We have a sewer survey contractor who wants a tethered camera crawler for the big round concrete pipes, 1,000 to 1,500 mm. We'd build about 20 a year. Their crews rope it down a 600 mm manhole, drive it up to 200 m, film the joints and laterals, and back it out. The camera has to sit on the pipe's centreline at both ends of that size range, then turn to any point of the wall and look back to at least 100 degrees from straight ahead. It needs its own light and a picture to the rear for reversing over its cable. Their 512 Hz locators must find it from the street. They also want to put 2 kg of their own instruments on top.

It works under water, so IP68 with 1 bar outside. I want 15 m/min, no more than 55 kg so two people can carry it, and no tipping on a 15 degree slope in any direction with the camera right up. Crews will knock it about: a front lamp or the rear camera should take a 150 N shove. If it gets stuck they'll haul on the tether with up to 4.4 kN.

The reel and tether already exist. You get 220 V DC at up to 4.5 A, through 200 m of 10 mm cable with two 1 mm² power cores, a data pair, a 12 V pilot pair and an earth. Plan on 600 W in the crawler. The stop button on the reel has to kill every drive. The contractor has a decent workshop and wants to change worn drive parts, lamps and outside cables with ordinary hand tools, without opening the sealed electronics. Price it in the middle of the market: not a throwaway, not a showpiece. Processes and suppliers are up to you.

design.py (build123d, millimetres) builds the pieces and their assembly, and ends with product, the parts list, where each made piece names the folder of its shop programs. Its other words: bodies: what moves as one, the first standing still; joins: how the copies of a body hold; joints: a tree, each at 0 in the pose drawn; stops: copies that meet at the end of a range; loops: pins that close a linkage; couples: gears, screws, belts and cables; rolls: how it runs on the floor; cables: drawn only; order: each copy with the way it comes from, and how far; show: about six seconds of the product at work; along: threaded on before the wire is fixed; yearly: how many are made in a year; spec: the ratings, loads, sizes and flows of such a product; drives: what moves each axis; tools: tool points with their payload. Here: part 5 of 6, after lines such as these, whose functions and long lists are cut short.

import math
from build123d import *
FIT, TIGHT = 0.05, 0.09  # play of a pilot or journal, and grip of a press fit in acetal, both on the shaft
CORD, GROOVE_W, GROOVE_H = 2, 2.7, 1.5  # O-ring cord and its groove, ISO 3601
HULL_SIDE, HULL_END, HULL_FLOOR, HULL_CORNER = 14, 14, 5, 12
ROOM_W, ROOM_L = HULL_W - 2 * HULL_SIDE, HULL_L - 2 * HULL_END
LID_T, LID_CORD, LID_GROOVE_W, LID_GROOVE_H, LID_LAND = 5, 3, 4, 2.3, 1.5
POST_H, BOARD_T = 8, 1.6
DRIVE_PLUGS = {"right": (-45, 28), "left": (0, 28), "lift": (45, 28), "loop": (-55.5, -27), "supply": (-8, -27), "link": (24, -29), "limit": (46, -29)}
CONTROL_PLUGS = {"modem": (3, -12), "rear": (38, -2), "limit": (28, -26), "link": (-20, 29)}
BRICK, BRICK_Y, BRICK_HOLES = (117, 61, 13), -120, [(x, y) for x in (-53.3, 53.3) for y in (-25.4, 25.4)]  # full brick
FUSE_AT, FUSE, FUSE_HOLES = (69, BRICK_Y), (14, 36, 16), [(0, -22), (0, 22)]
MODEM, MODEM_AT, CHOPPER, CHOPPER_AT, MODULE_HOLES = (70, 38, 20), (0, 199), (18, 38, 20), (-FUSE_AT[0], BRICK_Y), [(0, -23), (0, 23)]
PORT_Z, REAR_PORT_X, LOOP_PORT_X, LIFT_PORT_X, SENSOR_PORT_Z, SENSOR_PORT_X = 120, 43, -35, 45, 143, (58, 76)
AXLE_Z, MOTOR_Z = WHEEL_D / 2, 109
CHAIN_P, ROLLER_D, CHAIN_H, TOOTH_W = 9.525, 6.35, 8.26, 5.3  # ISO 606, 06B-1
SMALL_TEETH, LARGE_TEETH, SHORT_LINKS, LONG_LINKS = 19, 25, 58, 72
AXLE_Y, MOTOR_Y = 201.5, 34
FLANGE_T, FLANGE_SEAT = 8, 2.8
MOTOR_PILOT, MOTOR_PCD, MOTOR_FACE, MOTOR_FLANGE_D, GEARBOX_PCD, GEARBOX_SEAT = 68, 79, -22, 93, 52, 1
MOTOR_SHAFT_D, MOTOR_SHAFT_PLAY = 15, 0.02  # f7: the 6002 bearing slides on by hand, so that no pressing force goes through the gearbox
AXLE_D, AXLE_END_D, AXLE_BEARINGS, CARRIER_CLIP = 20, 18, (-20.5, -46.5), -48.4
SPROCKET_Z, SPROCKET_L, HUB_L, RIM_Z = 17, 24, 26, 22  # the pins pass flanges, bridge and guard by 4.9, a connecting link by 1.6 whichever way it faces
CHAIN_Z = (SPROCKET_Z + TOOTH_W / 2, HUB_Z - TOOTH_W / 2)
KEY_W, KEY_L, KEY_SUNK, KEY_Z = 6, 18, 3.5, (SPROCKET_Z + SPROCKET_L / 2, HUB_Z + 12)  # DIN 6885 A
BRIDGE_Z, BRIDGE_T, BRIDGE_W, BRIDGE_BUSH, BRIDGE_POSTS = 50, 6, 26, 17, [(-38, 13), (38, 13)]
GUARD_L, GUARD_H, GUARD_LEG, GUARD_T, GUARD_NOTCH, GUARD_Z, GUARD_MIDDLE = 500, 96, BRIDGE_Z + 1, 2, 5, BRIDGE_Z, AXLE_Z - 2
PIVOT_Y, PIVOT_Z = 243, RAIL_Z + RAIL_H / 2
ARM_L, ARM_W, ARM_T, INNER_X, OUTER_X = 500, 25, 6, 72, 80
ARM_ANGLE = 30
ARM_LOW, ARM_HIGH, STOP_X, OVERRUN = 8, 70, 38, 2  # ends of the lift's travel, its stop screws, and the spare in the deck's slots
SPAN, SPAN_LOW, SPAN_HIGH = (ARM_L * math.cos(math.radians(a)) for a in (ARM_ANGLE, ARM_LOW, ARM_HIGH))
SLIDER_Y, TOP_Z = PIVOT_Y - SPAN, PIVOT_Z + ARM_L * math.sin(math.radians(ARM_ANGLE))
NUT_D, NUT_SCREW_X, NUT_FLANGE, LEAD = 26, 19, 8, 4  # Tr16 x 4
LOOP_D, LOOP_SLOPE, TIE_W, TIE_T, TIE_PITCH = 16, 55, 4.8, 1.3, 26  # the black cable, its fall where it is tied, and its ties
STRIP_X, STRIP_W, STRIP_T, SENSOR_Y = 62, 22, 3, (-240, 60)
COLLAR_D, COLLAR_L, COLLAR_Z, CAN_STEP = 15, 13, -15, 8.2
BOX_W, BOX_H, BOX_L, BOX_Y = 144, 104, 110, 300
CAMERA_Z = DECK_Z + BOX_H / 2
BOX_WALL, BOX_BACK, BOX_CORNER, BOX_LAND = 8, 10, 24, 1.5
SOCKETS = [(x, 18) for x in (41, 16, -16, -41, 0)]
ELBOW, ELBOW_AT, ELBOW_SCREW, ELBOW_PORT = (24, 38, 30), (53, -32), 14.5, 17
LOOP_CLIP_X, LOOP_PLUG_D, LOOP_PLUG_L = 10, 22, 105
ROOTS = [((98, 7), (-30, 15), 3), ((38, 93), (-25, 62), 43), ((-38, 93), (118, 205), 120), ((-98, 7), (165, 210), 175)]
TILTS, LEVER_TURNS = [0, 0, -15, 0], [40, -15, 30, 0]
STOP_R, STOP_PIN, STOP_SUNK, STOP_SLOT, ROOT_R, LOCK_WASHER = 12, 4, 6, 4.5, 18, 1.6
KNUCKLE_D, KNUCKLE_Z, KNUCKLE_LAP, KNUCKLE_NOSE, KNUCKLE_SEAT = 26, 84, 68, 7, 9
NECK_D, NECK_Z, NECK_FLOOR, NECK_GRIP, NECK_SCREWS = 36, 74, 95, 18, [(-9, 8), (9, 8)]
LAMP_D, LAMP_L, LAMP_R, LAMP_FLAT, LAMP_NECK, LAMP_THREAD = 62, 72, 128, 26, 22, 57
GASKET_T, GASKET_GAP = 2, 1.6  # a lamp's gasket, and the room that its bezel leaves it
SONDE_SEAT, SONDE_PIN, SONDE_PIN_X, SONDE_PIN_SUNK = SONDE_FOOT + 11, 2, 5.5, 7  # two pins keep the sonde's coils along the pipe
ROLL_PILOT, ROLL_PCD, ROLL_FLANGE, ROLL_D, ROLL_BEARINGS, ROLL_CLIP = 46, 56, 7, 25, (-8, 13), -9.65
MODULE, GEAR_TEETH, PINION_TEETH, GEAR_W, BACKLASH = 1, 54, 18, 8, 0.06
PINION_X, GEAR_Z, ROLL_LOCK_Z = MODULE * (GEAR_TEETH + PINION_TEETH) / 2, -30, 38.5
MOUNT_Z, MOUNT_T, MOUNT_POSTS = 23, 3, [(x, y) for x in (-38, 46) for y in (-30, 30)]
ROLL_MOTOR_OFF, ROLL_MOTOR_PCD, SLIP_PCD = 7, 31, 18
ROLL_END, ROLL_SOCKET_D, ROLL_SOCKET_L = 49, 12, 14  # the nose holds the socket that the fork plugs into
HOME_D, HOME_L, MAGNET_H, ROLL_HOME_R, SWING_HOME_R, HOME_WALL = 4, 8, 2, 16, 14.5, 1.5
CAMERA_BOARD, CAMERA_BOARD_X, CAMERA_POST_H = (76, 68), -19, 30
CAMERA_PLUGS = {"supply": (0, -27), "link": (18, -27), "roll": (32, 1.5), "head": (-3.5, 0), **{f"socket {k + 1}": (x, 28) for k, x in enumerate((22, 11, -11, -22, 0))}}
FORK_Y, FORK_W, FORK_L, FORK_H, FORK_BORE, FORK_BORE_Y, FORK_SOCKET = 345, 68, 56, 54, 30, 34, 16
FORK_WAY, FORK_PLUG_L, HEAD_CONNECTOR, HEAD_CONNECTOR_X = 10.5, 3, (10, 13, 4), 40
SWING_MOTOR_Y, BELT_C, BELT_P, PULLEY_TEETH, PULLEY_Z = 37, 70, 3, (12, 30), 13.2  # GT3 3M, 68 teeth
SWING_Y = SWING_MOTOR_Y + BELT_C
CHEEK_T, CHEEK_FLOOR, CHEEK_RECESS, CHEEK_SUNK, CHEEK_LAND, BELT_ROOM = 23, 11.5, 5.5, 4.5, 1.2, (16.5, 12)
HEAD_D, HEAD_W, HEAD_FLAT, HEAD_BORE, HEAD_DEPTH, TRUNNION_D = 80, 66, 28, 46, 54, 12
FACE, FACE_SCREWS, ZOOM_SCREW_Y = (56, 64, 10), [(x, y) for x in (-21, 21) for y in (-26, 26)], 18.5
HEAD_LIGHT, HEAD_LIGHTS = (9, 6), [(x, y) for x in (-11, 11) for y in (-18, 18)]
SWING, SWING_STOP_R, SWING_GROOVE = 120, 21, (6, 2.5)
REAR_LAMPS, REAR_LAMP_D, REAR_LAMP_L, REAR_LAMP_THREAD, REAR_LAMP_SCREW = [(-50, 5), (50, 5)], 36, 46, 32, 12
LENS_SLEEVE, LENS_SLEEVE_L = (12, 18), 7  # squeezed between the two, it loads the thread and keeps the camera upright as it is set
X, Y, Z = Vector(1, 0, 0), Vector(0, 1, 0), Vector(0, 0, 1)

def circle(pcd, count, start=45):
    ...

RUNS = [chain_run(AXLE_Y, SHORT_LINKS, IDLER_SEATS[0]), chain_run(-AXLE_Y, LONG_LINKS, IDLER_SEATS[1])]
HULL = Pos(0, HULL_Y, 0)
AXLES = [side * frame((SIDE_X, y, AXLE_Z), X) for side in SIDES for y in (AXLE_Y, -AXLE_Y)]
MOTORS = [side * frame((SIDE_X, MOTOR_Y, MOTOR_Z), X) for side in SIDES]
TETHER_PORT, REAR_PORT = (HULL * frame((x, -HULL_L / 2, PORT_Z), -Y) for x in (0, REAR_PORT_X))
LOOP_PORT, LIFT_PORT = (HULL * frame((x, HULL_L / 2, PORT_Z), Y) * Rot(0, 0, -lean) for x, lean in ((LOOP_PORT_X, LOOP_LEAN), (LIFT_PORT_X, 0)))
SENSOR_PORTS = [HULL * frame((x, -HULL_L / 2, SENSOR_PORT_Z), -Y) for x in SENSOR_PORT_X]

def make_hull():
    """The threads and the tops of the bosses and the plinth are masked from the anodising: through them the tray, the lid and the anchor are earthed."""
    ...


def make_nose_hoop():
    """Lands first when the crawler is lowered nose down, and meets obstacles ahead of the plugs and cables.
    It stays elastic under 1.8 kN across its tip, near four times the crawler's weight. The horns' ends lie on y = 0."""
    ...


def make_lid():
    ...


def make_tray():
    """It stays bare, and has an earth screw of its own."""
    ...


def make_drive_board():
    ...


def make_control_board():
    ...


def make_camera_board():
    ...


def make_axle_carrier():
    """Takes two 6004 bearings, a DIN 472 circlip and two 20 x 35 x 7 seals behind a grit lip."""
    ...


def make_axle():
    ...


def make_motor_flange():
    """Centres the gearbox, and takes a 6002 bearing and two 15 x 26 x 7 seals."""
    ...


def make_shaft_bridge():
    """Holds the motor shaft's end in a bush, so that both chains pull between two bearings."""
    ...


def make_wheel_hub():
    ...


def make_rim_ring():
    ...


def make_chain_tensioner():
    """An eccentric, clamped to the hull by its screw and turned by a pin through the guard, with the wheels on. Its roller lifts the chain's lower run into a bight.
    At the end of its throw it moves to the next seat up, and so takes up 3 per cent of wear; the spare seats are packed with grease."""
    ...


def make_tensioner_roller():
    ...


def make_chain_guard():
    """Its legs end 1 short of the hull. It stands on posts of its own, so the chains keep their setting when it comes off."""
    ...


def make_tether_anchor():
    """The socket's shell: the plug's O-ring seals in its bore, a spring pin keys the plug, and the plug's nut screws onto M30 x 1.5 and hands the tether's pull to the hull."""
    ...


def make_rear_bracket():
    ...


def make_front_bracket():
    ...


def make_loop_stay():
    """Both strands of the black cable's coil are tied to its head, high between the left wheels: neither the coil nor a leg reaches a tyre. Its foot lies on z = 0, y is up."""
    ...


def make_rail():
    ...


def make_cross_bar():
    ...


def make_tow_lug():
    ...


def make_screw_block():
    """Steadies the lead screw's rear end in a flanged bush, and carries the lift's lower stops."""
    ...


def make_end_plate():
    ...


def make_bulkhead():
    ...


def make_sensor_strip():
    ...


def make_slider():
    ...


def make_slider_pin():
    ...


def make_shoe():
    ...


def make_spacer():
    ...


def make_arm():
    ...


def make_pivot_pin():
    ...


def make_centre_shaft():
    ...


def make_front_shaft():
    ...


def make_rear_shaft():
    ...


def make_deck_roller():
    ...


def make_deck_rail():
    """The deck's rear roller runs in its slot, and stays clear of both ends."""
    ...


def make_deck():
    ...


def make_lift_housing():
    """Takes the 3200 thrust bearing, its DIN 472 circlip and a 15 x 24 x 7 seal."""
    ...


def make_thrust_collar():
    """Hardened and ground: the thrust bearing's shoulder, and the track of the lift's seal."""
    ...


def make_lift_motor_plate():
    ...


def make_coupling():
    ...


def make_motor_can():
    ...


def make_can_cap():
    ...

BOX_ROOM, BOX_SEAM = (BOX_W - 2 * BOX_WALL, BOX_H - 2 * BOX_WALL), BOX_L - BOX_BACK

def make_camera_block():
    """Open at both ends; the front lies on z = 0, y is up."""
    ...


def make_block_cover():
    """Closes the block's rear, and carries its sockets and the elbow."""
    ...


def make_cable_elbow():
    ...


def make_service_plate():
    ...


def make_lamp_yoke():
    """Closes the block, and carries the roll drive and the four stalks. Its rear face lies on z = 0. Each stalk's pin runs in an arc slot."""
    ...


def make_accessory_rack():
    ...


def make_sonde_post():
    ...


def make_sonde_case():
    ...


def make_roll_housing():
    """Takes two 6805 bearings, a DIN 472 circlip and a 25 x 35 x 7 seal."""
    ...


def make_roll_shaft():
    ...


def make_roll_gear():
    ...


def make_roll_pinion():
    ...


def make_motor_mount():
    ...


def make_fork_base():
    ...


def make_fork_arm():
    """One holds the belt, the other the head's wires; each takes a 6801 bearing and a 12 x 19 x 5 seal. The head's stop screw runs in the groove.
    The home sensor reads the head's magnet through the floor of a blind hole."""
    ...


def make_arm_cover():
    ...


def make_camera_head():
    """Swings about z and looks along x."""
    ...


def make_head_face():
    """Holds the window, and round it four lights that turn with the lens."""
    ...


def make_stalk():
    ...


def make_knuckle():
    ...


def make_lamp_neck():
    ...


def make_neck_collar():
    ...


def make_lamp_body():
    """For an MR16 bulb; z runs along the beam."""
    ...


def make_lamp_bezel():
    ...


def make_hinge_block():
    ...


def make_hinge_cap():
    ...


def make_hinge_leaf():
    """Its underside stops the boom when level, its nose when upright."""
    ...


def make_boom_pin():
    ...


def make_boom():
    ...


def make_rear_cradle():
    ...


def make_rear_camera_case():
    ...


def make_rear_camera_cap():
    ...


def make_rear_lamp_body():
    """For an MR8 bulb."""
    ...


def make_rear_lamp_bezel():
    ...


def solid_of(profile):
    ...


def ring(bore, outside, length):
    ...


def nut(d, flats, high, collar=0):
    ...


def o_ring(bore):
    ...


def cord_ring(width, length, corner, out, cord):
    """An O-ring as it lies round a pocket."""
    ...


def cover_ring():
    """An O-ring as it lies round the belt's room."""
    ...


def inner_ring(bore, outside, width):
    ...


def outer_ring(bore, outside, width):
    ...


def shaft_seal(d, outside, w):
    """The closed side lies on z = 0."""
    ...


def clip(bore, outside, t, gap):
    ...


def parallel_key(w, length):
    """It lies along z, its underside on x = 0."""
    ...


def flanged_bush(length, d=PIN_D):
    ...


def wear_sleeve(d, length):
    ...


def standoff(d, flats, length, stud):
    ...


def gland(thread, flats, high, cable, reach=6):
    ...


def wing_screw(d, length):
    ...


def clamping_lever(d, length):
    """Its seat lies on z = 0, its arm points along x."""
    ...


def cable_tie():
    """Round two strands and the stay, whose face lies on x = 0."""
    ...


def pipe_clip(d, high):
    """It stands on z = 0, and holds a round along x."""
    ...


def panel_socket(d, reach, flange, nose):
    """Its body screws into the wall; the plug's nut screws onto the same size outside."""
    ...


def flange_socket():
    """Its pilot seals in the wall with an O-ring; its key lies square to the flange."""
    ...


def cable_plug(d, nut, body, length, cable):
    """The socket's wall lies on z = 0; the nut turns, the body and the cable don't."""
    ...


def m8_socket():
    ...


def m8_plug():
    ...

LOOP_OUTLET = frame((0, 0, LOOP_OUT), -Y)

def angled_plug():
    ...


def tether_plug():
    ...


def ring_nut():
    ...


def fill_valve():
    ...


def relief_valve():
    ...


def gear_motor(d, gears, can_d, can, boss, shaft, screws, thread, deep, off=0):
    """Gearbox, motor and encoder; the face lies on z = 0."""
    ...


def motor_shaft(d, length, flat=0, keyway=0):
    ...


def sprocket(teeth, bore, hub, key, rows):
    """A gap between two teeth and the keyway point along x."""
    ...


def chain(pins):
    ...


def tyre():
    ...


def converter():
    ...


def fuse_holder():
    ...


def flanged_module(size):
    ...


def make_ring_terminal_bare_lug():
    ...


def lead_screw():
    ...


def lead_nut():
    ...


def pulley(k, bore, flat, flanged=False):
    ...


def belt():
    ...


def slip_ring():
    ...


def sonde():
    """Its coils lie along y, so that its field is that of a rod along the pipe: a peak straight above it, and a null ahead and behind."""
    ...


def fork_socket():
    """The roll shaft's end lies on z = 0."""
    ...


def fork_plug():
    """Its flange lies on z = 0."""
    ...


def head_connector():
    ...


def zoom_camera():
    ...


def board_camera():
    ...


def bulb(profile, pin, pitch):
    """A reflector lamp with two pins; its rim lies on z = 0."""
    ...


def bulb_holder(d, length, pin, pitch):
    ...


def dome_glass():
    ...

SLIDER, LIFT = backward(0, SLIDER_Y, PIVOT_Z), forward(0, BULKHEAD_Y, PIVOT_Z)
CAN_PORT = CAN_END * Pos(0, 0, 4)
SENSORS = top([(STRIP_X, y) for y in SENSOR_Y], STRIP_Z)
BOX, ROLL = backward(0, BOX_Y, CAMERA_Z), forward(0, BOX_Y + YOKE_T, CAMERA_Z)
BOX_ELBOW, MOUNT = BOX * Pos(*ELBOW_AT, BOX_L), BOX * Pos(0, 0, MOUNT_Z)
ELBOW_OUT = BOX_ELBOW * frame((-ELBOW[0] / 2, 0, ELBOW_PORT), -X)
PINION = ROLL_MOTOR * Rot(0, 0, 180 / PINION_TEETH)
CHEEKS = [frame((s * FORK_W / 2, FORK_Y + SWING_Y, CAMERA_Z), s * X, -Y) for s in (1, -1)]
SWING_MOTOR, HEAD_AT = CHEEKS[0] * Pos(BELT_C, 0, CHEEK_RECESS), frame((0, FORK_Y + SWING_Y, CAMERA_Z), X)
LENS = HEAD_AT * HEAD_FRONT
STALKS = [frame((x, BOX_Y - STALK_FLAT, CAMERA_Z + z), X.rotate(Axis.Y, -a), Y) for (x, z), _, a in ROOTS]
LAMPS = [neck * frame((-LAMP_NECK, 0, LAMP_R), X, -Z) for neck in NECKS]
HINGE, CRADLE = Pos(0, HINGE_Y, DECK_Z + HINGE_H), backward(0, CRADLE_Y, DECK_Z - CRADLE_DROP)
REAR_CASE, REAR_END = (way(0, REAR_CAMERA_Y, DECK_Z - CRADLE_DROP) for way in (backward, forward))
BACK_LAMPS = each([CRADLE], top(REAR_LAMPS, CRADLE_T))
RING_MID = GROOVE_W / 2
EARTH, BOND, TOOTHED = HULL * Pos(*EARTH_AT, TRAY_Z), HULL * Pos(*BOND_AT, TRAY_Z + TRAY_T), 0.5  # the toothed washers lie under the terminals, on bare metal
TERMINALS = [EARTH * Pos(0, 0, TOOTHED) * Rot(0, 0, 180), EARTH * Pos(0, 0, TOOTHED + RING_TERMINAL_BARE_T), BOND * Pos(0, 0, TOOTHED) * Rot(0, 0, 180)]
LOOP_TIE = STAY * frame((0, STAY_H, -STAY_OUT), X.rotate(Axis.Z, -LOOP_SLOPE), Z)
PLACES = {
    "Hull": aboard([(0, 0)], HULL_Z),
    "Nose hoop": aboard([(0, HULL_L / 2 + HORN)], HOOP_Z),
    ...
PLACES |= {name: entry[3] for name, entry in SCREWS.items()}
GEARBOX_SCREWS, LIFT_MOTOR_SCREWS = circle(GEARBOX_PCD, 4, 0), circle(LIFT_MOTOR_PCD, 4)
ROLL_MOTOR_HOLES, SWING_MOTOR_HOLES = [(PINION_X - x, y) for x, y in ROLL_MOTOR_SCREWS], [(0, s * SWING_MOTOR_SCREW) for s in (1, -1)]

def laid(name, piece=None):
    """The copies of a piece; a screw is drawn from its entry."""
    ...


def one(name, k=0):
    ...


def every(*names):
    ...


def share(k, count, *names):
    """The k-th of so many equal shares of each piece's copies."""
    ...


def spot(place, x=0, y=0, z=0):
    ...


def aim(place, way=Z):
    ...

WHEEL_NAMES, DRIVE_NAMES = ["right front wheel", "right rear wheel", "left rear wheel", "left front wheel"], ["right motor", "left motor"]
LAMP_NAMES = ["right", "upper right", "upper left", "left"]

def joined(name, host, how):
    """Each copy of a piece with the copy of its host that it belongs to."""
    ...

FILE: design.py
JOINS = sum([joined(*entry) for entry in (
    ("Axle seal", "Axle carrier", "press"), ("Axle bearing inner ring", "Axle", "press"), ("Motor seal", "Motor flange", "press"),
    ("Motor bearing inner ring", "Drive motor shaft", "glue"),  # a slip fit; anaerobic retaining compound keeps the ring from creeping, and is wiped off the seals' track
    ("Tether socket insert", "Tether anchor", "glue"), ("Weld stud", "Rail", "weld"),  # stud welds by capacitor discharge
    ("Screw bush", "Screw block", "press"), ("Lift seal", "Lift housing", "press"), ("Stop pin", "Stalk", "press"), ("Roll seal", "Roll housing", "press"),
    ("Roll bearing inner ring", "Roll shaft", "press"), ("Rotor sleeve", "Roll shaft", "press"), ("Rotor sleeve", "Slip ring rotor", "press"), ("Swing seal", "Fork arm", "press"),
    ("Axle sleeve", "Axle", "press"), ("Roll sleeve", "Roll shaft", "press"), ("Trunnion sleeve", "Camera head", "press"), ("Bridge bush", "Shaft bridge", "press"), ("Plug key", "Tether anchor", "press"),
    ("Sonde pin", "Sonde post", "press"), ("Fork socket", "Roll shaft", "glue"), ("Fork plug", "Fork base", "glue"), ("Loop tie", "Loop stay", "tie"), ("Coil tie", "Loop stay", "tie"),
    ("Thrust collar", "Lead screw", "glue"),  # retaining compound, which also seals its bore
    ("Head light", "Head face", "glue"), ("Neck collar", "Lamp neck", "glue"),
    ("Shoe", "Slider pin", "press"),  # the rail's web keeps it from working off
    ("Motor pulley", "Swing motor shaft", "glue"), ("Head pulley", "Camera head", "glue"),  # the flats carry the torque; a weak retaining compound holds them on
    ("Head window", "Head face", "glue"), ("Rear window", "Rear camera case", "glue"),
    ("Bulb holder", "Halogen bulb", "press"), ("Rear bulb holder", "Rear bulb", "press"),  # spring contacts grip the pins
)], [])
JOINS += [[copy, one("Arm", k), "press"] for k in range(4) for copy in share(k % 2, 2, ("Inner arm bush", "Outer arm bush")[k // 2])]
JOINS += [[one("Rear shaft"), one("Arm", k), "glue"] for k in (2, 3)]  # retaining compound; the deck rails shut the arms in
JOINS += [[copy, host, "glue"] for copy, host in zip(every("Home magnet", "Home sensor", "Head connector"), [one("Roll gear"), one("Camera head"), one("Motor mount"), one("Fork arm", 1), one("Fork arm", 1)])]


def hinge(name, on, place, way=Z, moves=None, **more):
    return {"name": name, "type": "hinge", "on": on, "moves": moves or name, "at": spot(place), "axis": aim(place, way), **more}


LAMP_SWING = round(math.degrees(math.asin((NECK_FLOOR - KNUCKLE_Z) / math.hypot(KNUCKLE_NOSE, KNUCKLE_D / 2)) - math.atan2(KNUCKLE_NOSE, KNUCKLE_D / 2)), 1)
LIFT_RANGE = [round(SPAN - SPAN_LOW, 2), round(SPAN - SPAN_HIGH, 2)]
STALK_RANGES = [[a - end, a - start] for _, (start, end), a in ROOTS]
FOLDED_FIRST = {1: {"right stalk": STALK_RANGES[0][1]}, 2: {"left stalk": STALK_RANGES[3][0]}}  # each upper lamp folds into the room that the side lamp leaves
LAMP_RANGES = [[-LAMP_SWING - tilt, LAMP_SWING - tilt] for tilt in TILTS]
ACROSS = lambda place: Pos(place.position)
# The chain tensioners, the swing motor's seat and each knuckle's twist on its stalk are set once with a key; they and the tensioners' idling rollers stand here as fixed
JOINTS = [
    *[hinge(name, "hull", ACROSS(place), -X) for name, place in zip(WHEEL_NAMES + DRIVE_NAMES, AXLES + MOTORS)],
    {"name": "lift", "type": "slide", "on": "hull", "moves": "slider", "at": spot(SLIDER), "axis": [0, 1, 0], "range": LIFT_RANGE},
    hinge("lead screw", "hull", LIFT),
    hinge("inner arms", "slider", ACROSS(SLIDER), X, range=[ARM_LOW - ARM_ANGLE, ARM_HIGH - ARM_ANGLE]),
    hinge("outer arms", "hull", Pos(0, PIVOT_Y, PIVOT_Z), -X, range=[ARM_LOW - ARM_ANGLE, ARM_HIGH - ARM_ANGLE]),
    hinge("deck", "inner arms", Pos(0, PIVOT_Y, TOP_Z), -X, range=[ARM_LOW - ARM_ANGLE, ARM_HIGH - ARM_ANGLE]),
    hinge("camera roll", "deck", ROLL, moves="fork"),
    hinge("roll pinion", "deck", PINION),
    hinge("camera swing", "fork", HEAD_AT, moves="head", range=[-SWING, SWING]),
    hinge("swing pulley", "fork", SWING_MOTOR),
    *[hinge(f"{name} stalk", "deck", STALKS[k], X, range=STALK_RANGES[k], holds_by=[one("Stalk", k), one("Lamp yoke")], **({"after": FOLDED_FIRST[k]} if k in FOLDED_FIRST else {}))
      for k, name in enumerate(LAMP_NAMES)],
    *[hinge(f"{name} lamp", f"{name} stalk", STALKS[k] * Pos(0, 0, KNUCKLE_Z), Y, range=LAMP_RANGES[k], holds_by=[one("Lamp neck", k), one("Knuckle", k)]) for k, name in enumerate(LAMP_NAMES)],
    hinge("boom", "deck", HINGE, -X, range=[0, 90], holds_by=[one("Hinge cap"), one("Boom pin")]),
]
STOPS = [
    *[{"joint": "lift", "at": at, "between": [one("Slider"), one("Stop screw", 2 * k)]} for k, at in enumerate(LIFT_RANGE)],
    *[{"joint": "camera swing", "at": at, "between": [one("Swing stop screw"), one("Fork arm")]} for at in (-SWING, SWING)],
    *[{"joint": f"{name} stalk", "at": at, "between": [one("Stop pin", k), one("Lamp yoke")]} for k, name in enumerate(LAMP_NAMES) for at in STALK_RANGES[k]],
    *[{"joint": f"{name} lamp", "at": at, "between": [one("Lamp neck", k), one("Knuckle", k)]} for k, name in enumerate(LAMP_NAMES) for at in LAMP_RANGES[k]],
    *[{"joint": "boom", "at": at, "between": [one("Hinge leaf"), one("Deck")]} for at in (0, 90)],
]
COUPLES = [
    *[{"follows": DRIVE_NAMES[k], "drive": WHEEL_NAMES[2 * k], "between": [one("Motor sprocket", k), one("Axle sprocket", 2 * k)], "belt": one("Short chain", k)} for k in range(2)],
    *[{"follows": WHEEL_NAMES[2 * k + 1], "drive": DRIVE_NAMES[k], "between": [one("Axle sprocket", 2 * k + 1), one("Motor sprocket", k)], "belt": one("Long chain", k)} for k in range(2)],
    {"follows": "lead screw", "drive": "lift", "ratio": -360 / LEAD, "between": [one("Lead screw"), one("Lead nut")], "unit": True},
    {"follows": "roll pinion", "drive": "camera roll", "ratio": -GEAR_TEETH / PINION_TEETH, "between": [one("Roll pinion"), one("Roll gear")]},
    {"follows": "swing pulley", "drive": "camera swing", "between": [one("Motor pulley"), one("Head pulley")], "belt": one("Swing belt")},
]


# ---------------------------------------------------------------- cables
def at(body, place, x=0, y=0, z=0, way=None):
    """A point of a cable in a place's coordinates, and the way that the cable runs there."""
    return [body, spot(place, x, y, z), aim(place, Vector(way).normalized()) if way is not None else None]


def via(body, x, y, z, way=None):
    return at(body, Pos(0, 0, 0), x, y, z, way)


def in_hull(x, y, z, way=None):
    return at("hull", HULL, x, y, z, way)


def out_of(body, place, start, end):
    """Straight out through a gland or plug."""
    return [at(body, place, z=start, way=Z), at(body, place, z=end, way=Z)]


def into(body, place, start, end):
    return [at(body, place, z=start, way=-Z), at(body, place, z=end, way=-Z)]


def plug(board, name, way=-Z):
    """The foot of a plug on one of the boards."""
    body, plugs = {"Drive board": ("hull", DRIVE_PLUGS), "Control board": ("hull", CONTROL_PLUGS), "Camera board": ("deck", CAMERA_PLUGS)}[board]
    return at(body, PLACES[board][0], *plugs[name], BOARD_T, way)


def cable(d, finish, *points):
    """Where no way is given, it runs from the point before toward the point after."""
    through = []
    for k, (body, here, way) in enumerate(points):
        way = way or [round(v, 3) for v in sum(((Vector(points[j + 1][1]) - Vector(points[j][1])).normalized() for j in (k - 1, k)), Vector()).normalized()]
        through.append([body, here, way])
    return {"d": d, "finish": finish, "through": through}


ORANGE, JACKET, RED, BLUE, GREEN, SIGNAL = "#f04a14 rubber", "black rubber", "red plastic", "blue plastic", "green plastic", "grey plastic"
BRICK_AT, FUSE_BOX, MODEM_BOX, CHOPPER_BOX = (PLACES[name][0] for name in ("Power converter", "Fuse holder", "Modem", "Brake chopper"))
PLUGS, OVER_MOTORS = PLACES["Lamp plug"], MOTOR_Z + 38


def lamp_lead(k, socket, *points):
    body = f"{LAMP_NAMES[k]} lamp"
    return cable(4, JACKET, *into(body, LAMPS[k], LAMP_L - 52, -15), *points, *into("deck", PLUGS[socket], 23, 12))


def tied_strand(k):
    """The black cable through both ties, on the stay (0) or on that strand (1)."""
    return [at("hull", LOOP_TIE, -(k + 0.5) * LOOP_D, 0, s * (TIE_PITCH / 2 + TIE_W), Z) for s in (-1, 1)]


def rear_lamp_lead(k):
    s = (-1, 1)[k]
    return cable(4, JACKET, *into("boom", BACK_LAMPS[k], REAR_LAMP_L - 28, -15), via("boom", s * 50, -497, 497, Y), via("boom", s * 30, -476, 499, -s * X),
                 *into("boom", PLACES["Gland M8"][8 - k], 19, -24), at("boom", REAR_CASE, s * 8, 8, 44, Z))


def socket_lead(k, x):
    """It lies in a service loop at x, so that it is plugged in while the yoke still stands clear of the block."""
    end, inward = CAMERA_BOARD_X + CAMERA_PLUGS[f"socket {k + 1}"][0], SOCKETS[k][0] > PINION_X
    start = [at("deck", BOX, SOCKETS[k][0] - 12, 23, 91, -X)] * inward + [at("deck", BOX, x, 9, 91.5, -Y)]
    return cable(2, RED, at("deck", BOX, *SOCKETS[k], BOX_L - 12, -Z), *start, at("deck", BOX, x, -24, 93, -Y), at("deck", BOX, x, -31, 86, -Z), at("deck", BOX, x, -24, 79, Y),
                 at("deck", BOX, end, 20, 80, Y), at("deck", BOX, end, 28, 72, -Z), plug("Camera board", f"socket {k + 1}"))


def loop_cores(s, name):
    """The loop's cores inside the elbow and the block, with a service loop."""
    x, y, end = ELBOW_AT[0], ELBOW_AT[1] + s * 1.6, CAMERA_BOARD_X + CAMERA_PLUGS[name][0]
    return cable(3, (SIGNAL, RED)[s < 0], at("deck", BOX, x - 12, y, BOX_L + 18, X), at("deck", BOX, x - 8.5, y, BOX_L + 18, X), at("deck", BOX, x + 2.5, y, BOX_L + 7, -Z),
                 at("deck", BOX, x + 2.5, y, BOX_L - 7, -Z), at("deck", BOX, x - 8, y - 1, 92.5, -X), at("deck", BOX, -38, y - 6, 97, -X), at("deck", BOX, -48, y - 4, 87, -Z),
                 at("deck", BOX, -38, y - 5, 77, X), at("deck", BOX, end, CAMERA_PLUGS[name][1], 62, -Z), plug("Camera board", name))


def fork_cores(up, *points):
    """From the fork's plug round the swing motor; the points are x, y from the fork's rear, and the way."""
    return cable(1.6, SIGNAL, at("fork", ROLL, 0, up, ROLL_END + FORK_PLUG_L, Z), *[via("fork", x, FORK_Y + y, CAMERA_Z + up, way) for x, y, way in [(-5.6, 24.6, -X), *points]])


def head_contact(end, y, way):
    """On the head connector: end 1 faces the fork's base, end -1 the trunnion."""
    return at("fork", PLACES["Head connector"][0], end * HEAD_CONNECTOR[0] / 2, y, HEAD_CONNECTOR[2] / 2, way)


def sensor_lead(k, *points):
    return cable(4, JACKET, at("hull", SENSORS[k], z=-9, way=-Z), *points, *into("hull", PLACES["Sensor plug"][k], 23, 12))


def light_lead(k):
    """Back along the zoom camera to its connector, where the head's cores end."""
    x, y = HEAD_LIGHTS[k]
    return cable(1.2, RED, at("head", LENS, x, y, FACE[2] - HEAD_LIGHT[1], -Z), at("head", LENS, x, y, -48, -Z), at("head", LENS, 0.8 * x, 0.8 * y, -52.2, (-x, -y, 0)), at("head", LENS, 0.6 * x, 0.6 * y, -48, Z))


# Rails. The reel's control unit sends 220 V DC, 4.5 A, down the tether; its stop button drops the contactor of that rail, and so every drive.
# With both drives at their peak (384 W), all lamps (160 W), cameras and boards (35 W) the crawler takes 579 of the converter's 600 W. At full load and 90 per cent
# that draws 3.4 A through 200 m of 1 mm2 cores (7.2 ohms there and back): the reel gives 750 of its 990 W, and 195 V arrive.
# The tether's six cores are the rail, the modem's pair and a 12 V pilot loop that is bridged behind the hull's pins: unplugged, the contactor drops and the plug's shrouded contacts are dead.
# The rail is isolated, and the reel watches its insulation against the tether's earth core, which ends on the hull's earth screw; a lead bonds the tray to it. A T 6.3 A fuse lies before the converter.
#   24 V 25 A     the converter, to the drive board's "supply" plug, an XT60 wired as it is marked; the controller holds the sum of the motor currents to 16 A.
#                 The brake chopper across it burns what the motors feed back when they brake, or when the dead crawler is hauled out
#   24 V  7 A     the drive board's 10 A fuse F1 and "loop" plug, up the black loop to the camera board
#   24 V  2 A     the drive board's time-lag 2.5 A fuse F2 and "link" plug, to the control board and on to the modem.
#                 Each feed that goes on from there into the water has a quick fuse of its own, which opens long before F2
#   12 V  2 A     the camera board's step-down converter: roll and swing motors, zoom camera, head lights, sonde
#   12 V  2 A     the control board's step-down converter: rear camera;  3.3 V 1 A on each board: logic, encoders and home sensors
# Loads, drivers and cables. No motor has a brake: under power the bridges short them; after a stop the wheels drag on their gearboxes, and the lead screw locks itself.
#   right and left motor, 5 A, 8 A peak, and encoders    BTN8982 half bridges U1 to U4 of the drive board, the left motor's cable over the right one's gearbox
#   lift motor, 2.5 A, 5 A peak, and encoder             BTN8982 half bridges U5 and U6, the cable from the can to its socket in the hull's front. A shunt and an INA240 measure its current:
#                                                        the controller stops the lift where that, at the encoder's height, means 500 N on the deck
#   lower and upper limit sensors                        inputs of the control and the drive board, each fed through a 0.25 A fuse, by two sockets in the hull's rear; the slider covers each
#                                                        for the last 24 of its travel, which the encoder counts off before the stop screws
#   roll motor 1 A, swing motor 0.5 A peak, and encoders DRV8871 bridges of the camera board; the swing motor through the slip ring and the fork's plug
#   home sensors of roll and swing                       inputs of the camera board, by its "roll" and "head" plugs; each axis finds upright or straight ahead at its magnet, without stalling
#   four lamps, 1.5 A each, and the sonde                MOSFETs of the camera board, by the five sockets; each lamp has its own 2.5 A fuse, the sonde one of 0.25 A
#   four head lights, 0.2 A in all                       a MOSFET of the camera board, through the slip ring, the fork's plug and the head connector in the left fork arm
#   zoom camera                                          by the same way; its balanced video runs down the loop to the control board's relay
#   rear camera and two rear lamps, 0.9 A                the control board's "rear" plug, by the orange branch and its socket; fuses of 1.25 A for the lamps, which start softly, and 0.25 A for the camera
#   modem                                                the control board's "modem" plug: 24 V, ground, RS-485 and the chosen video; it carries video and commands over the tether's pair, through a transformer
#   hull pressure and tilt, and the camera's humidity    on the control board and the camera board
# An SM712 TVS array guards the RS-485 pair at each plug by which it leaves a board.
# Each cable is drawn as one cord that ends on its socket; the cores of the thick ones, and the crimped plugs on the boards, are left out
CABLES = [
    cable(10, ORANGE, *out_of("hull", TETHER_PORT, 80, 165), via("hull", 8, -560, 90), via("hull", 25, -760, 35, (0.1, -1, -0.3))),
    cable(9, ORANGE, *out_of("boom", PLACES["Gland M16"][0], -48, 24), via("boom", 12, -452, 455, (0.4, 0, -1)), via("boom", 39, -480, 418), via("hull", 112, -580, 312), via("hull", 93, -700, 213),
          via("hull", 62, -655, 110), via("hull", 47, -480, 92), *into("hull", REAR_PORT, 75, 36)),
    # only the black cable's upper leg moves: it is 460 long, of which the raised lift needs 440
    cable(LOOP_D, JACKET, *out_of("deck", ELBOW_OUT, 36, 112), via("deck", -114, 151, 539), via("deck", -128, 57, 542), via("hull", -136, -55, 543), via("hull", -149, -76, 488), *tied_strand(1),
          via("hull", -173, 48, 308), via("hull", -229, 5, 269), via("hull", -258, -56, 290), via("hull", -229, -78, 364), via("hull", -158, -54, 424), *tied_strand(0),
          via("hull", -147, 116, 322), via("hull", -135, 194, 282), via("hull", -122, 266, 237), via("hull", -79, 350, 220), *into("hull", LOOP_PORT * LOOP_OUTLET, 70, 20)),
    lamp_lead(0, 0, via("deck", 198, 175, 538), via("deck", 150, 80, 520), via("deck", 95, 45, 527), via("deck", 50, 95, 560)),
    lamp_lead(1, 1, via("deck", 105, 235, 737), via("deck", 50, 190, 680), via("deck", 22, 138, 620)),
    lamp_lead(2, 2, via("deck", -104, 240, 730), via("deck", -122, 235, 645), via("deck", -105, 190, 580), via("deck", -60, 125, 570), via("deck", -24, 128, 587)),
    lamp_lead(3, 3, via("deck", -196, 175, 540), via("deck", -150, 90, 518), via("deck", -92, 60, 527), via("deck", -50, 100, 558)),
    cable(4, JACKET, *out_of("deck", PLACES["Gland M8"][4], -6.2, 15), via("deck", -93, 347, 693, Y), via("deck", -96, 363, 675, -Z), via("deck", -110, 356, 580), via("deck", -116, 300, 540),
          via("deck", -88, 215, 552), via("deck", -62, 150, 564), via("deck", -14, 122, 580), *into("deck", PLUGS[4], 23, 12)),
    rear_lamp_lead(0), rear_lamp_lead(1),
    cable(6, JACKET, *out_of("hull", CAN_PORT, -26, 0)),
    cable(6, JACKET, *out_of("hull", CAN_PORT, 36, 66), via("hull", 42, 426, 150, -Z), *into("hull", LIFT_PORT, 66, 36)),
    sensor_lead(0, via("hull", STRIP_X, -240, 168, -Z)),
    sensor_lead(1, via("hull", 66, 45, 170, -Y), via("hull", 76, -160, 171, -Y), via("hull", 78, -222, 171, -Y), via("hull", 78, -236, 157, -Z)),
    # inside the hull
    cable(3, RED, at("hull", TETHER_PORT, 4, 0, -19, -Z), in_hull(30, -180, 122), at("hull", FUSE_BOX, 0, -14, FUSE[2], -Z)),
    cable(3, RED, at("hull", FUSE_BOX, 0, 14, FUSE[2], Z), in_hull(55, -118, 112), at("hull", BRICK_AT, 40, -10, BRICK[2], -Z)),
    cable(3, BLUE, at("hull", TETHER_PORT, -4, 0, -19, -Z), in_hull(-25, -170, 120), at("hull", BRICK_AT, -40, -10, BRICK[2], -Z)),
    cable(3, GREEN, at("hull", TETHER_PORT, 0, 4, -19, -Z), in_hull(-25, -170, 133), in_hull(-32, -MOTOR_Y, OVER_MOTORS, Y), in_hull(-32, 1.5, 112, -Z), in_hull(-32, 1, 88, -Z), at("hull", TERMINALS[0], 14, 0, 2.1, -X)),
    cable(2.4, GREEN, at("hull", TERMINALS[1], 14, 0, 2.1, X), at("hull", TERMINALS[2], 14, 0, 2.1, -X)),
    cable(3, SIGNAL, at("hull", TETHER_PORT, 0, -3.5, -19, -Z), in_hull(-14, -190, 138), in_hull(-23, -90, OVER_MOTORS, Y), in_hull(-23, 160, OVER_MOTORS, Y), at("hull", MODEM_BOX, -23, 0, MODEM[2], -Z)),
    cable(4, SIGNAL, plug("Control board", "modem", Z), in_hull(0, -180, 140), in_hull(-15, -90, OVER_MOTORS, Y), in_hull(-15, 160, OVER_MOTORS, Y), at("hull", MODEM_BOX, 0, 0, MODEM[2], -Z)),
    cable(4, RED, at("hull", BRICK_AT, -30, 10, BRICK[2], Z), in_hull(-50, BRICK_Y + 10, 115, -X), at("hull", CHOPPER_BOX, 0, 10, CHOPPER[2], -Z)),
    cable(6, RED, at("hull", BRICK_AT, 20, 10, BRICK[2], Z), in_hull(20, -104, 120), in_hull(12, -60, OVER_MOTORS, Y), in_hull(-4, 60, OVER_MOTORS, Y), in_hull(-8, 97, 110, -Z), plug("Drive board", "supply")),
    cable(5, SIGNAL, plug("Control board", "link", Z), in_hull(-5, -135, 138), in_hull(28, -60, OVER_MOTORS, Y), in_hull(24, 60, OVER_MOTORS, Y), in_hull(24, 95, 110, -Z), plug("Drive board", "link")),
    cable(5, JACKET, in_hull(-70, MOTOR_Y + 25, MOTOR_Z + 4, (0, 1, 0.4)), in_hull(-60, 120, 126), plug("Drive board", "right")),
    cable(5, JACKET, in_hull(70, 15.2 - MOTOR_Y, MOTOR_Z + 20.2, (0, 3, 4)), in_hull(68, 15, OVER_MOTORS, Y), in_hull(65, 60, OVER_MOTORS, Y), in_hull(25, 125, 138), plug("Drive board", "left")),
    cable(7, RED, *into("hull", LOOP_PORT, 0, -22), in_hull(-39, 190, 133), in_hull(-46, 130, 138), plug("Drive board", "loop")),
    cable(6, JACKET, *into("hull", LIFT_PORT, 0, -22), in_hull(LIFT_PORT_X, 185, PORT_Z, -Y), plug("Drive board", "lift")),
    cable(6, JACKET, *into("hull", REAR_PORT, 0, -22), plug("Control board", "rear")),
    cable(3, JACKET, *into("hull", SENSOR_PORTS[0], -12, -22), in_hull(44, -222, 136, (-1, 0, -0.6)), in_hull(28, -220, 110, -Z), plug("Control board", "limit")),
    cable(3, JACKET, *into("hull", SENSOR_PORTS[1], -12, -22), in_hull(46, -60, OVER_MOTORS, Y), in_hull(46, 60, OVER_MOTORS, Y), in_hull(46, 95, 110, -Z), plug("Drive board", "limit")),
    # inside the block, the fork and the head
    loop_cores(-1, "supply"), loop_cores(1, "link"),
    *[socket_lead(k, x) for k, x in enumerate((18, 8, -25, -46, -9))],
    cable(3, JACKET, at("deck", BOX, PINION_X + ROLL_MOTOR_OFF - 15.5, 0, 88, -X), plug("Camera board", "roll")),
    cable(1.6, SIGNAL, at("deck", PLACES["Home sensor"][0], z=HOME_L, way=Z), at("deck", BOX, 10, -17, 40, X), at("deck", BOX, 22, -17, 52, Z), at("deck", BOX, 22, -15, 66, Z), at("deck", BOX, 17.5, -7, 74, (-1, 2, 0)),
          plug("Camera board", "roll")),
    *[cable(2.4, finish, at("deck", MOUNT, 0, y, MOUNT_T + 18, Z), at("deck", MOUNT, 0, y, 42, Z), at("deck", MOUNT, -11, y, 53, -X), at("deck", MOUNT, -22.5, y, 42, -Z), plug("Camera board", "head"))
      for y, finish in ((-1.3, RED), (1.3, SIGNAL))],
    *[cable(1.6, SIGNAL, at("fork", ROLL, x, y, GEAR_Z, Z), at("fork", ROLL, x, y, ROLL_END - ROLL_SOCKET_L, Z)) for x, y in circle(2.8, 4, 0)],
    *[fork_cores(up, (-21, 24.6, -X), (-27.2, 30.8, Y), (-21, SWING_MOTOR_Y, X), (-16.4, SWING_MOTOR_Y, X)) for up in (-2.7, 2.7)],
    *[fork_cores(up, (-22, 24.6, -X), (-39, SWING_MOTOR_Y - 1, -X), (-44, SWING_MOTOR_Y - 1, -X), (-50, SWING_MOTOR_Y + 5, Y),
                 (-FORK_W / 2 - CHEEK_FLOOR - HEAD_CONNECTOR[2] / 2, SWING_Y - HEAD_CONNECTOR_X - HEAD_CONNECTOR[0] / 2, Y)) for up in (-0.9, 0.9)],

    *[cable(1.6, SIGNAL, head_contact(-1, y, -X), at("fork", CHEEKS[1], 7, y, 21.5, -X), at("fork", CHEEKS[1], 0, y, 14, -Z), at("head", CHEEKS[1], 0, y, -19, -Z)) for y in (-0.9, 0.9)],
    cable(1.2, SIGNAL, at("fork", PLACES["Home sensor"][1], z=HOME_L, way=Z), at("fork", CHEEKS[1], SWING_HOME_R + 5, 2, 14.5, (5, 2, 0)), head_contact(-1, 4.5, X)),
    *map(light_lead, range(4)),
]


if __name__ == "__main__":
    assembly = Compound(children=[
        *laid("Hull", make_hull()),  # Hull
        *laid("Nose hoop", make_nose_hoop()),  # Nose hoop
        *laid("Lid", make_lid()),  # Lid
        *laid("Lid O-ring", cord_ring(ROOM_W, ROOM_L, HULL_CORNER, LID_LAND + LID_GROOVE_W / 2, LID_CORD)),  # Lid O-ring
        *laid("Tray", make_tray()),  # Tray
        *laid("Board standoff", standoff(3, 5.5, POST_H, 5)),  # Board standoff
        *laid("Drive board", make_drive_board()),  # Drive board
        *laid("Control board", make_control_board()),  # Control board
        *laid("Power converter", converter()),  # Power converter
        *laid("Fuse holder", fuse_holder()),  # Fuse holder
        *laid("Modem", flanged_module(MODEM)),  # Modem
        *laid("Brake chopper", flanged_module(CHOPPER)),  # Brake chopper
        *laid("Earth terminal", make_ring_terminal_bare_lug()),  # Earth terminal
        *laid("Earth washer", ring(4.3, 8, TOOTHED)),  # Earth washer
        *laid("Axle carrier", make_axle_carrier()),  # Axle carrier
        *laid("Carrier O-ring", o_ring(47)),  # Carrier O-ring
        *laid("Axle seal", shaft_seal(20, 35, 7)),  # Axle seal
        *laid("Axle bearing outer ring", outer_ring(20, 42, 12)),  # Axle bearing outer ring
        *laid("Axle bearing inner ring", inner_ring(20, 42, 12)),  # Axle bearing inner ring
        *laid("Carrier circlip", clip(36.5, 44.5, 1.75, 7)),  # Carrier circlip
        *laid("Axle", make_axle()),  # Axle
        *laid("Axle sleeve", wear_sleeve(AXLE_D, 15)),  # Axle sleeve
        *laid("Axle key", parallel_key(KEY_W, KEY_L)),  # Axle key
        *laid("Axle sprocket", sprocket(LARGE_TEETH, AXLE_END_D, 36, KEY_W, [TOOTH_W / 2])),  # Axle sprocket
        *laid("Wheel hub", make_wheel_hub()),  # Wheel hub
        *laid("Tyre", tyre()),  # Tyre
        *laid("Rim ring", make_rim_ring()),  # Rim ring
        *laid("Wheel washer", ring(6.4, 30, 2)),  # Wheel washer
        *laid("Motor flange", make_motor_flange()),  # Motor flange
        *laid("Flange O-ring", o_ring(65)),  # Flange O-ring
        *laid("Motor seal", shaft_seal(15, 26, 7)),  # Motor seal
        *laid("Motor bearing outer ring", outer_ring(15, 32, 9)),  # Motor bearing outer ring
        *laid("Motor bearing inner ring", inner_ring(15, 32, 9)),  # Motor bearing inner ring
        *laid("Drive motor", gear_motor(62, 68, 56, 80, (40 - FIT, 4), MOTOR_SHAFT_D, GEARBOX_SCREWS, 5, 12)),  # Drive motor
        *laid("Drive motor shaft", motor_shaft(MOTOR_SHAFT_D - MOTOR_SHAFT_PLAY, BRIDGE_Z + BRIDGE_T + 0.5 - MOTOR_FACE, keyway=KEY_Z[0] - MOTOR_FACE)),  # Drive motor shaft
        *laid("Sealing washer", ring(5.2, 9, 1)),  # Sealing washer
        *laid("Motor key", parallel_key(5, KEY_L)),  # Motor key
        *laid("Motor sprocket", sprocket(SMALL_TEETH, 15, 30, 5, [z - SPROCKET_Z for z in CHAIN_Z])),  # Motor sprocket
        *laid("Short chain", chain(RUNS[0][0])),  # Short chain
        *laid("Long chain", chain(RUNS[1][0])),  # Long chain
        *laid("Bridge spacer", ring(6.2, 10, BRIDGE_Z - FLANGE_T)),  # Bridge spacer
        *laid("Shaft bridge", make_shaft_bridge()),  # Shaft bridge
        *laid("Bridge bush", flanged_bush(BRIDGE_T + 1, 15)),  # Bridge bush
        *laid("Chain tensioner", make_chain_tensioner()),  # Chain tensioner
        *laid("Tensioner roller", make_tensioner_roller()),  # Tensioner roller
        *laid("Guard standoff", standoff(5, 8, GUARD_Z, 7)),  # Guard standoff
        *laid("Chain guard", make_chain_guard()),  # Chain guard
        *laid("Tether anchor", make_tether_anchor()),  # Tether anchor
        *laid("Anchor O-ring", o_ring(21)),  # Anchor O-ring
        *laid("Tether socket insert", solid_of([(0, -23), (14 - FIT, -23, 0.5), (14 - FIT, 0), (20 - FIT, 0, 0.5), (20 - FIT, 14), (0, 14)])),  # Tether socket insert
        *laid("Tether plug", tether_plug()),  # Tether plug
        *laid("Tether bend guard", solid_of([(20, 70), (30, 70, 1), (26, 100), (15, 160), (10.2, 160), (10.2, 80), (20, 80)])),  # Tether bend guard
        *laid("Plug O-ring", o_ring(17)),  # Plug O-ring
        *laid("Plug key", solid_of([(0, 0), (2, 0, 0.2), (2, 10, 0.2), (0, 10)])),  # Plug key
        *laid("Fill valve", fill_valve()),  # Fill valve
        *laid("Relief valve", relief_valve()),  # Relief valve
        *laid("Loop socket", panel_socket(20, 9, 26, 15)),  # Loop socket
        *laid("Loop flange socket", flange_socket()),  # Loop flange socket
        *laid("Loop socket O-ring", o_ring(17)),  # Loop socket O-ring
        *laid("Loop angled plug", angled_plug()),  # Loop angled plug
        *laid("Loop plug", cable_plug(20, 26, LOOP_PLUG_D, LOOP_PLUG_L, 16)),  # Loop plug
        *laid("Loop clip", pipe_clip(LOOP_PLUG_D, BOX_H / 2 + ELBOW_AT[1])),  # Loop clip
        *laid("Loop stay", make_loop_stay()),  # Loop stay
        *laid("Loop tie", cable_tie()),  # Loop tie
        *laid("Coil tie", cable_tie()),  # Coil tie
        *laid("Hull socket", panel_socket(16, 9, 20, 15)),  # Hull socket
        *laid("Hull plug", cable_plug(16, 20, 18, 60, 9)),  # Hull plug
        *laid("Sensor socket", m8_socket()),  # Sensor socket
        *laid("Sensor plug", m8_plug()),  # Sensor plug
        *laid("Gland M16", gland(16, 18, 21, 9.2, 15)),  # Gland M16
        *laid("Gland M8", gland(8, 11, 14, 4.2)),  # Gland M8
        *laid("Rear bracket", make_rear_bracket()),  # Rear bracket
        *laid("Front bracket", make_front_bracket()),  # Front bracket
        *laid("Rail", make_rail()),  # Rail
        *laid("Weld stud", solid_of([(0, 0), (7.5, 0), (7.5, 1), (6, 1), (6, 25, 0.6), (0, 25)])),  # Weld stud
        *laid("Stud washer", ring(6.4, 12, 1.6)),  # Stud washer
        *laid("Stud nut", nut(6, 10, 5.2, 1.8)),  # Stud nut
        *laid("Ring nut", ring_nut()),  # Ring nut
        *laid("Cross bar", make_cross_bar()),  # Cross bar
        *laid("Tow lug", make_tow_lug()),  # Tow lug
        *laid("Screw block", make_screw_block()),  # Screw block
        *laid("Screw bush", flanged_bush(10)),  # Screw bush
        *laid("Block wing screw", wing_screw(6, 45)),  # Block wing screw
        *laid("End plate", make_end_plate()),  # End plate
        *laid("Bulkhead", make_bulkhead()),  # Bulkhead
        *laid("Stop nut", nut(8, 13, 6.8)),  # Stop nut
        *laid("Sensor strip", make_sensor_strip()),  # Sensor strip
        *laid("Limit sensor", solid_of([(0, -9), (12, -9), (12, 27), (0, 27)])),  # Limit sensor
        *laid("Limit sensor face", solid_of([(0, 27), (10.5, 27), (10.5, 35.5, 0.5), (0, 35.5)])),  # Limit sensor face
        *laid("Sensor nut", nut(12, 17, 4)),  # Sensor nut
        *laid("Lead screw", lead_screw()),  # Lead screw
        *laid("Lead nut", lead_nut()),  # Lead nut
        *laid("Slider", make_slider()),  # Slider
        *laid("Slider pin", make_slider_pin()),  # Slider pin
        *laid("Shoe", make_shoe()),  # Shoe
        *laid("Spacer", make_spacer()),  # Spacer
        *laid("Arm", make_arm()),  # Arm
        *laid("Inner arm bush", flanged_bush(ARM_T + 1)),  # Inner arm bush
        *laid("Outer arm bush", flanged_bush(ARM_T + 1)),  # Outer arm bush
        *laid("Pivot pin", make_pivot_pin()),  # Pivot pin
        *laid("Pivot washer", ring(9, 28, 3)),  # Pivot washer
        *laid("Centre shaft", make_centre_shaft()),  # Centre shaft
        *laid("Front shaft", make_front_shaft()),  # Front shaft
        *laid("Rear shaft", make_rear_shaft()),  # Rear shaft
        *laid("Pivot clip", clip(8, 16, 1, 6.6)),  # Pivot clip
        *laid("Deck roller", make_deck_roller()),  # Deck roller
        *laid("Deck rail", make_deck_rail()),  # Deck rail
        *laid("Deck", make_deck()),  # Deck
        *laid("Lift housing", make_lift_housing()),  # Lift housing
        *laid("Thrust collar", make_thrust_collar()),  # Thrust collar
        *laid("Lift seal", shaft_seal(COLLAR_D, 24, 7)),  # Lift seal
        *laid("Thrust bearing outer ring", outer_ring(10, 30, 14)),  # Thrust bearing outer ring
        *laid("Thrust bearing inner ring", inner_ring(10, 30, 14)),  # Thrust bearing inner ring
        *laid("Lift circlip", clip(25.5, 31.4, 1.2, 5)),  # Lift circlip
        *laid("Lead screw lock nut", nut(10, 14, 5)),  # Lead screw lock nut
        *laid("Coupling", make_coupling()),  # Coupling
        *laid("Lift motor plate", make_lift_motor_plate()),  # Lift motor plate
        *laid("Lift motor", gear_motor(42, 50, 41.8, 69, (25 - FIT, 2.5), 8, LIFT_MOTOR_SCREWS, 4, 8)),  # Lift motor
        *laid("Lift motor shaft", motor_shaft(8, 22, flat=1)),  # Lift motor shaft
        *laid("Motor can", make_motor_can()),  # Motor can
        *laid("Can cap", make_can_cap()),  # Can cap
        *laid("Can O-ring", o_ring(55)),  # Can O-ring
        *laid("Camera block", make_camera_block()),  # Camera block
        *laid("Block O-ring", cord_ring(*BOX_ROOM, BOX_CORNER, BOX_LAND + RING_MID, CORD)),  # Block O-ring
        *laid("Block cover", make_block_cover()),  # Block cover
        *laid("Lamp socket", m8_socket()),  # Lamp socket
        *laid("Lamp plug", m8_plug()),  # Lamp plug
        *laid("Cable elbow", make_cable_elbow()),  # Cable elbow
        *laid("Elbow O-ring", o_ring(14)),  # Elbow O-ring
        *laid("Service plate", make_service_plate()),  # Service plate
        *laid("Service O-ring", o_ring(16)),  # Service O-ring
        *laid("Lamp yoke", make_lamp_yoke()),  # Lamp yoke
        *laid("Stop pin", solid_of([(2.4, 0), (STOP_PIN + FIT, 0, 0.4), (STOP_PIN + FIT, 10, 0.4), (2.4, 10)])),  # Stop pin
        *laid("Accessory rack", make_accessory_rack()),  # Accessory rack
        *laid("Sonde post", make_sonde_post()),  # Sonde post
        *laid("Sonde O-ring", o_ring(25)),  # Sonde O-ring
        *laid("Sonde pin", solid_of([(0, 0), (SONDE_PIN, 0, 0.2), (SONDE_PIN, 10, 0.2), (0, 10)])),  # Sonde pin
        *laid("Sonde", sonde()),  # Sonde
        *laid("Sonde case", make_sonde_case()),  # Sonde case
        *laid("Gland nut", nut(8, 11, 2.5)),  # Gland nut
        *laid("Roll housing", make_roll_housing()),  # Roll housing
        *laid("Roll O-ring", o_ring(43)),  # Roll O-ring
        *laid("Roll seal", shaft_seal(25, 35, 7)),  # Roll seal
        *laid("Roll sleeve", wear_sleeve(ROLL_D, 10)),  # Roll sleeve
        *laid("Roll bearing outer ring", outer_ring(25, 37, 7)),  # Roll bearing outer ring
        *laid("Roll bearing inner ring", inner_ring(25, 37, 7)),  # Roll bearing inner ring
        *laid("Roll circlip", clip(32.5, 39, 1.5, 6)),  # Roll circlip
        *laid("Roll shaft", make_roll_shaft()),  # Roll shaft
        *laid("Shaft O-ring", o_ring(19)),  # Shaft O-ring
        *laid("Roll gear", make_roll_gear()),  # Roll gear
        *laid("Roll pinion", make_roll_pinion()),  # Roll pinion
        *laid("Roll motor", gear_motor(37, 26.5, 34.5, 30.8, (12, 6), 6, ROLL_MOTOR_HOLES, 3, 4, -ROLL_MOTOR_OFF)),  # Roll motor
        *laid("Roll motor shaft", motor_shaft(6, 21, flat=0.5)),  # Roll motor shaft
        *laid("Mount standoff", standoff(4, 7, MOUNT_Z, 6)),  # Mount standoff
        *laid("Motor mount", make_motor_mount()),  # Motor mount
        *laid("Home magnet", solid_of([(0, 0), (HOME_D, 0, 0.15), (HOME_D, MAGNET_H, 0.15), (0, MAGNET_H)])),  # Home magnet
        *laid("Home sensor", solid_of([(0, 0), (HOME_D, 0, 0.3), (HOME_D, HOME_L), (0, HOME_L)])),  # Home sensor
        *laid("Slip ring", slip_ring()),  # Slip ring
        *laid("Slip ring rotor", solid_of([(0, -8), (5, -8), (5, 5.8), (0, 5.8)])),  # Slip ring rotor
        *laid("Rotor sleeve", ring(4.8, 8.2, 12)),  # Rotor sleeve
        *laid("Camera board standoff", standoff(3, 5.5, CAMERA_POST_H, 5)),  # Camera board standoff
        *laid("Camera board", make_camera_board()),  # Camera board
        *laid("Fork base", make_fork_base()),  # Fork base
        *laid("Fork socket", fork_socket()),  # Fork socket
        *laid("Fork plug", fork_plug()),  # Fork plug
        *laid("Head connector", head_connector()),  # Head connector
        *laid("Fork O-ring", o_ring(34)),  # Fork O-ring
        *laid("Fork arm", make_fork_arm()),  # Fork arm
        *laid("Swing seal", shaft_seal(12, 19, 5)),  # Swing seal
        *laid("Trunnion sleeve", wear_sleeve(TRUNNION_D, 7)),  # Trunnion sleeve
        *laid("Swing bearing outer ring", outer_ring(12, 21, 5)),  # Swing bearing outer ring
        *laid("Swing bearing inner ring", inner_ring(12, 21, 5)),  # Swing bearing inner ring
        *laid("Trunnion circlip", clip(11.5, 14.8, 1, 3)),  # Trunnion circlip
        *laid("Swing motor", gear_motor(22 - FIT, 24, 21, 26, (10, 1.5), 4, SWING_MOTOR_HOLES, 2, 4)),  # Swing motor
        *laid("Swing motor shaft", motor_shaft(4, 16.5, flat=0.5)),  # Swing motor shaft
        *laid("Swing motor washer", ring(2.2, 5, 0.3)),  # Swing motor washer
        *laid("Motor pulley", pulley(0, 4, 0.5, flanged=True)),  # Motor pulley
        *laid("Head pulley", pulley(1, TRUNNION_D, 1)),  # Head pulley
        *laid("Swing belt", belt()),  # Swing belt
        *laid("Cover O-ring", cover_ring()),  # Cover O-ring
        *laid("Arm cover", make_arm_cover()),  # Arm cover
        *laid("Camera head", make_camera_head()),  # Camera head
        *laid("Face O-ring", o_ring(49.5)),  # Face O-ring
        *laid("Head face", make_head_face()),  # Head face
        *laid("Head window", solid_of([(0, 0), (29.9, 0), (29.9, 3), (0, 3)])),  # Head window
        *laid("Head light", solid_of([(0, 0), (HEAD_LIGHT[0], 0, 0.3), HEAD_LIGHT, (0, HEAD_LIGHT[1])])),  # Head light
        *laid("Zoom camera", zoom_camera()),  # Zoom camera
        *laid("Stalk", make_stalk()),  # Stalk
        *laid("Knuckle", make_knuckle()),  # Knuckle
        *laid("Stalk lock washer", clip(6.1, 9.9, LOCK_WASHER, 0.6)),  # Stalk lock washer
        *laid("Stalk clamp screw", clamping_lever(6, 20)),  # Stalk clamp screw
        *laid("Knuckle lock washer", clip(5.1, 8.8, LOCK_WASHER, 0.6)),  # Knuckle lock washer
        *laid("Lamp neck", make_lamp_neck()),  # Lamp neck
        *laid("Neck collar", make_neck_collar()),  # Neck collar
        *laid("Lamp body", make_lamp_body()),  # Lamp body
        *laid("Halogen bulb", bulb([(0, 0), (50, 0), (50, -2), (46, -2), (42, -12), (30, -23), (16, -29), (16, -40), (0, -40)], 1.5, 5.3)),  # Halogen bulb
        *laid("Bulb holder", bulb_holder(17, 12, 1.5, 5.3)),  # Bulb holder
        *laid("Lamp gasket", ring(46, 54, GASKET_T)),  # Lamp gasket
        *laid("Lamp glass", solid_of([(0, 0), (54, 0), (54, 4), (0, 4)])),  # Lamp glass
        *laid("Lamp bezel", make_lamp_bezel()),  # Lamp bezel
        *laid("Hinge block", make_hinge_block()),  # Hinge block
        *laid("Hinge cap", make_hinge_cap()),  # Hinge cap
        *laid("Hinge wing screw", wing_screw(6, 25)),  # Hinge wing screw
        *laid("Hinge leaf", make_hinge_leaf()),  # Hinge leaf
        *laid("Boom pin", make_boom_pin()),  # Boom pin
        *laid("Boom", make_boom()),  # Boom
        *laid("Leaf nut", nut(4, 7, 3.2, 1.8)),  # Leaf nut
        *laid("Rear cradle", make_rear_cradle()),  # Rear cradle
        *laid("Rear camera case", make_rear_camera_case()),  # Rear camera case
        *laid("Rear window", solid_of([(0, 0), (19.9, 0), (19.9, 2), (0, 2)])),  # Rear window
        *laid("Rear camera", board_camera()),  # Rear camera
        *laid("Lens sleeve", ring(*LENS_SLEEVE, LENS_SLEEVE_L)),  # Lens sleeve
        *laid("Rear camera cap", make_rear_camera_cap()),  # Rear camera cap
        *laid("Rear cap O-ring", o_ring(39)),  # Rear cap O-ring
        *laid("Rear lamp body", make_rear_lamp_body()),  # Rear lamp body
        *laid("Rear bulb", bulb([(0, 0), (25, 0), (25, -2), (22, -2), (18, -9), (10, -14), (10, -21), (0, -21)], 1, 4)),  # Rear bulb
        *laid("Rear bulb holder", bulb_holder(12, 7, 1, 4)),  # Rear bulb holder
        *laid("Rear lamp gasket", ring(22, 29, GASKET_T)),  # Rear lamp gasket
        *laid("Rear lamp glass", dome_glass()),  # Rear lamp glass
        *laid("Rear lamp bezel", make_rear_lamp_bezel()),  # Rear lamp bezel
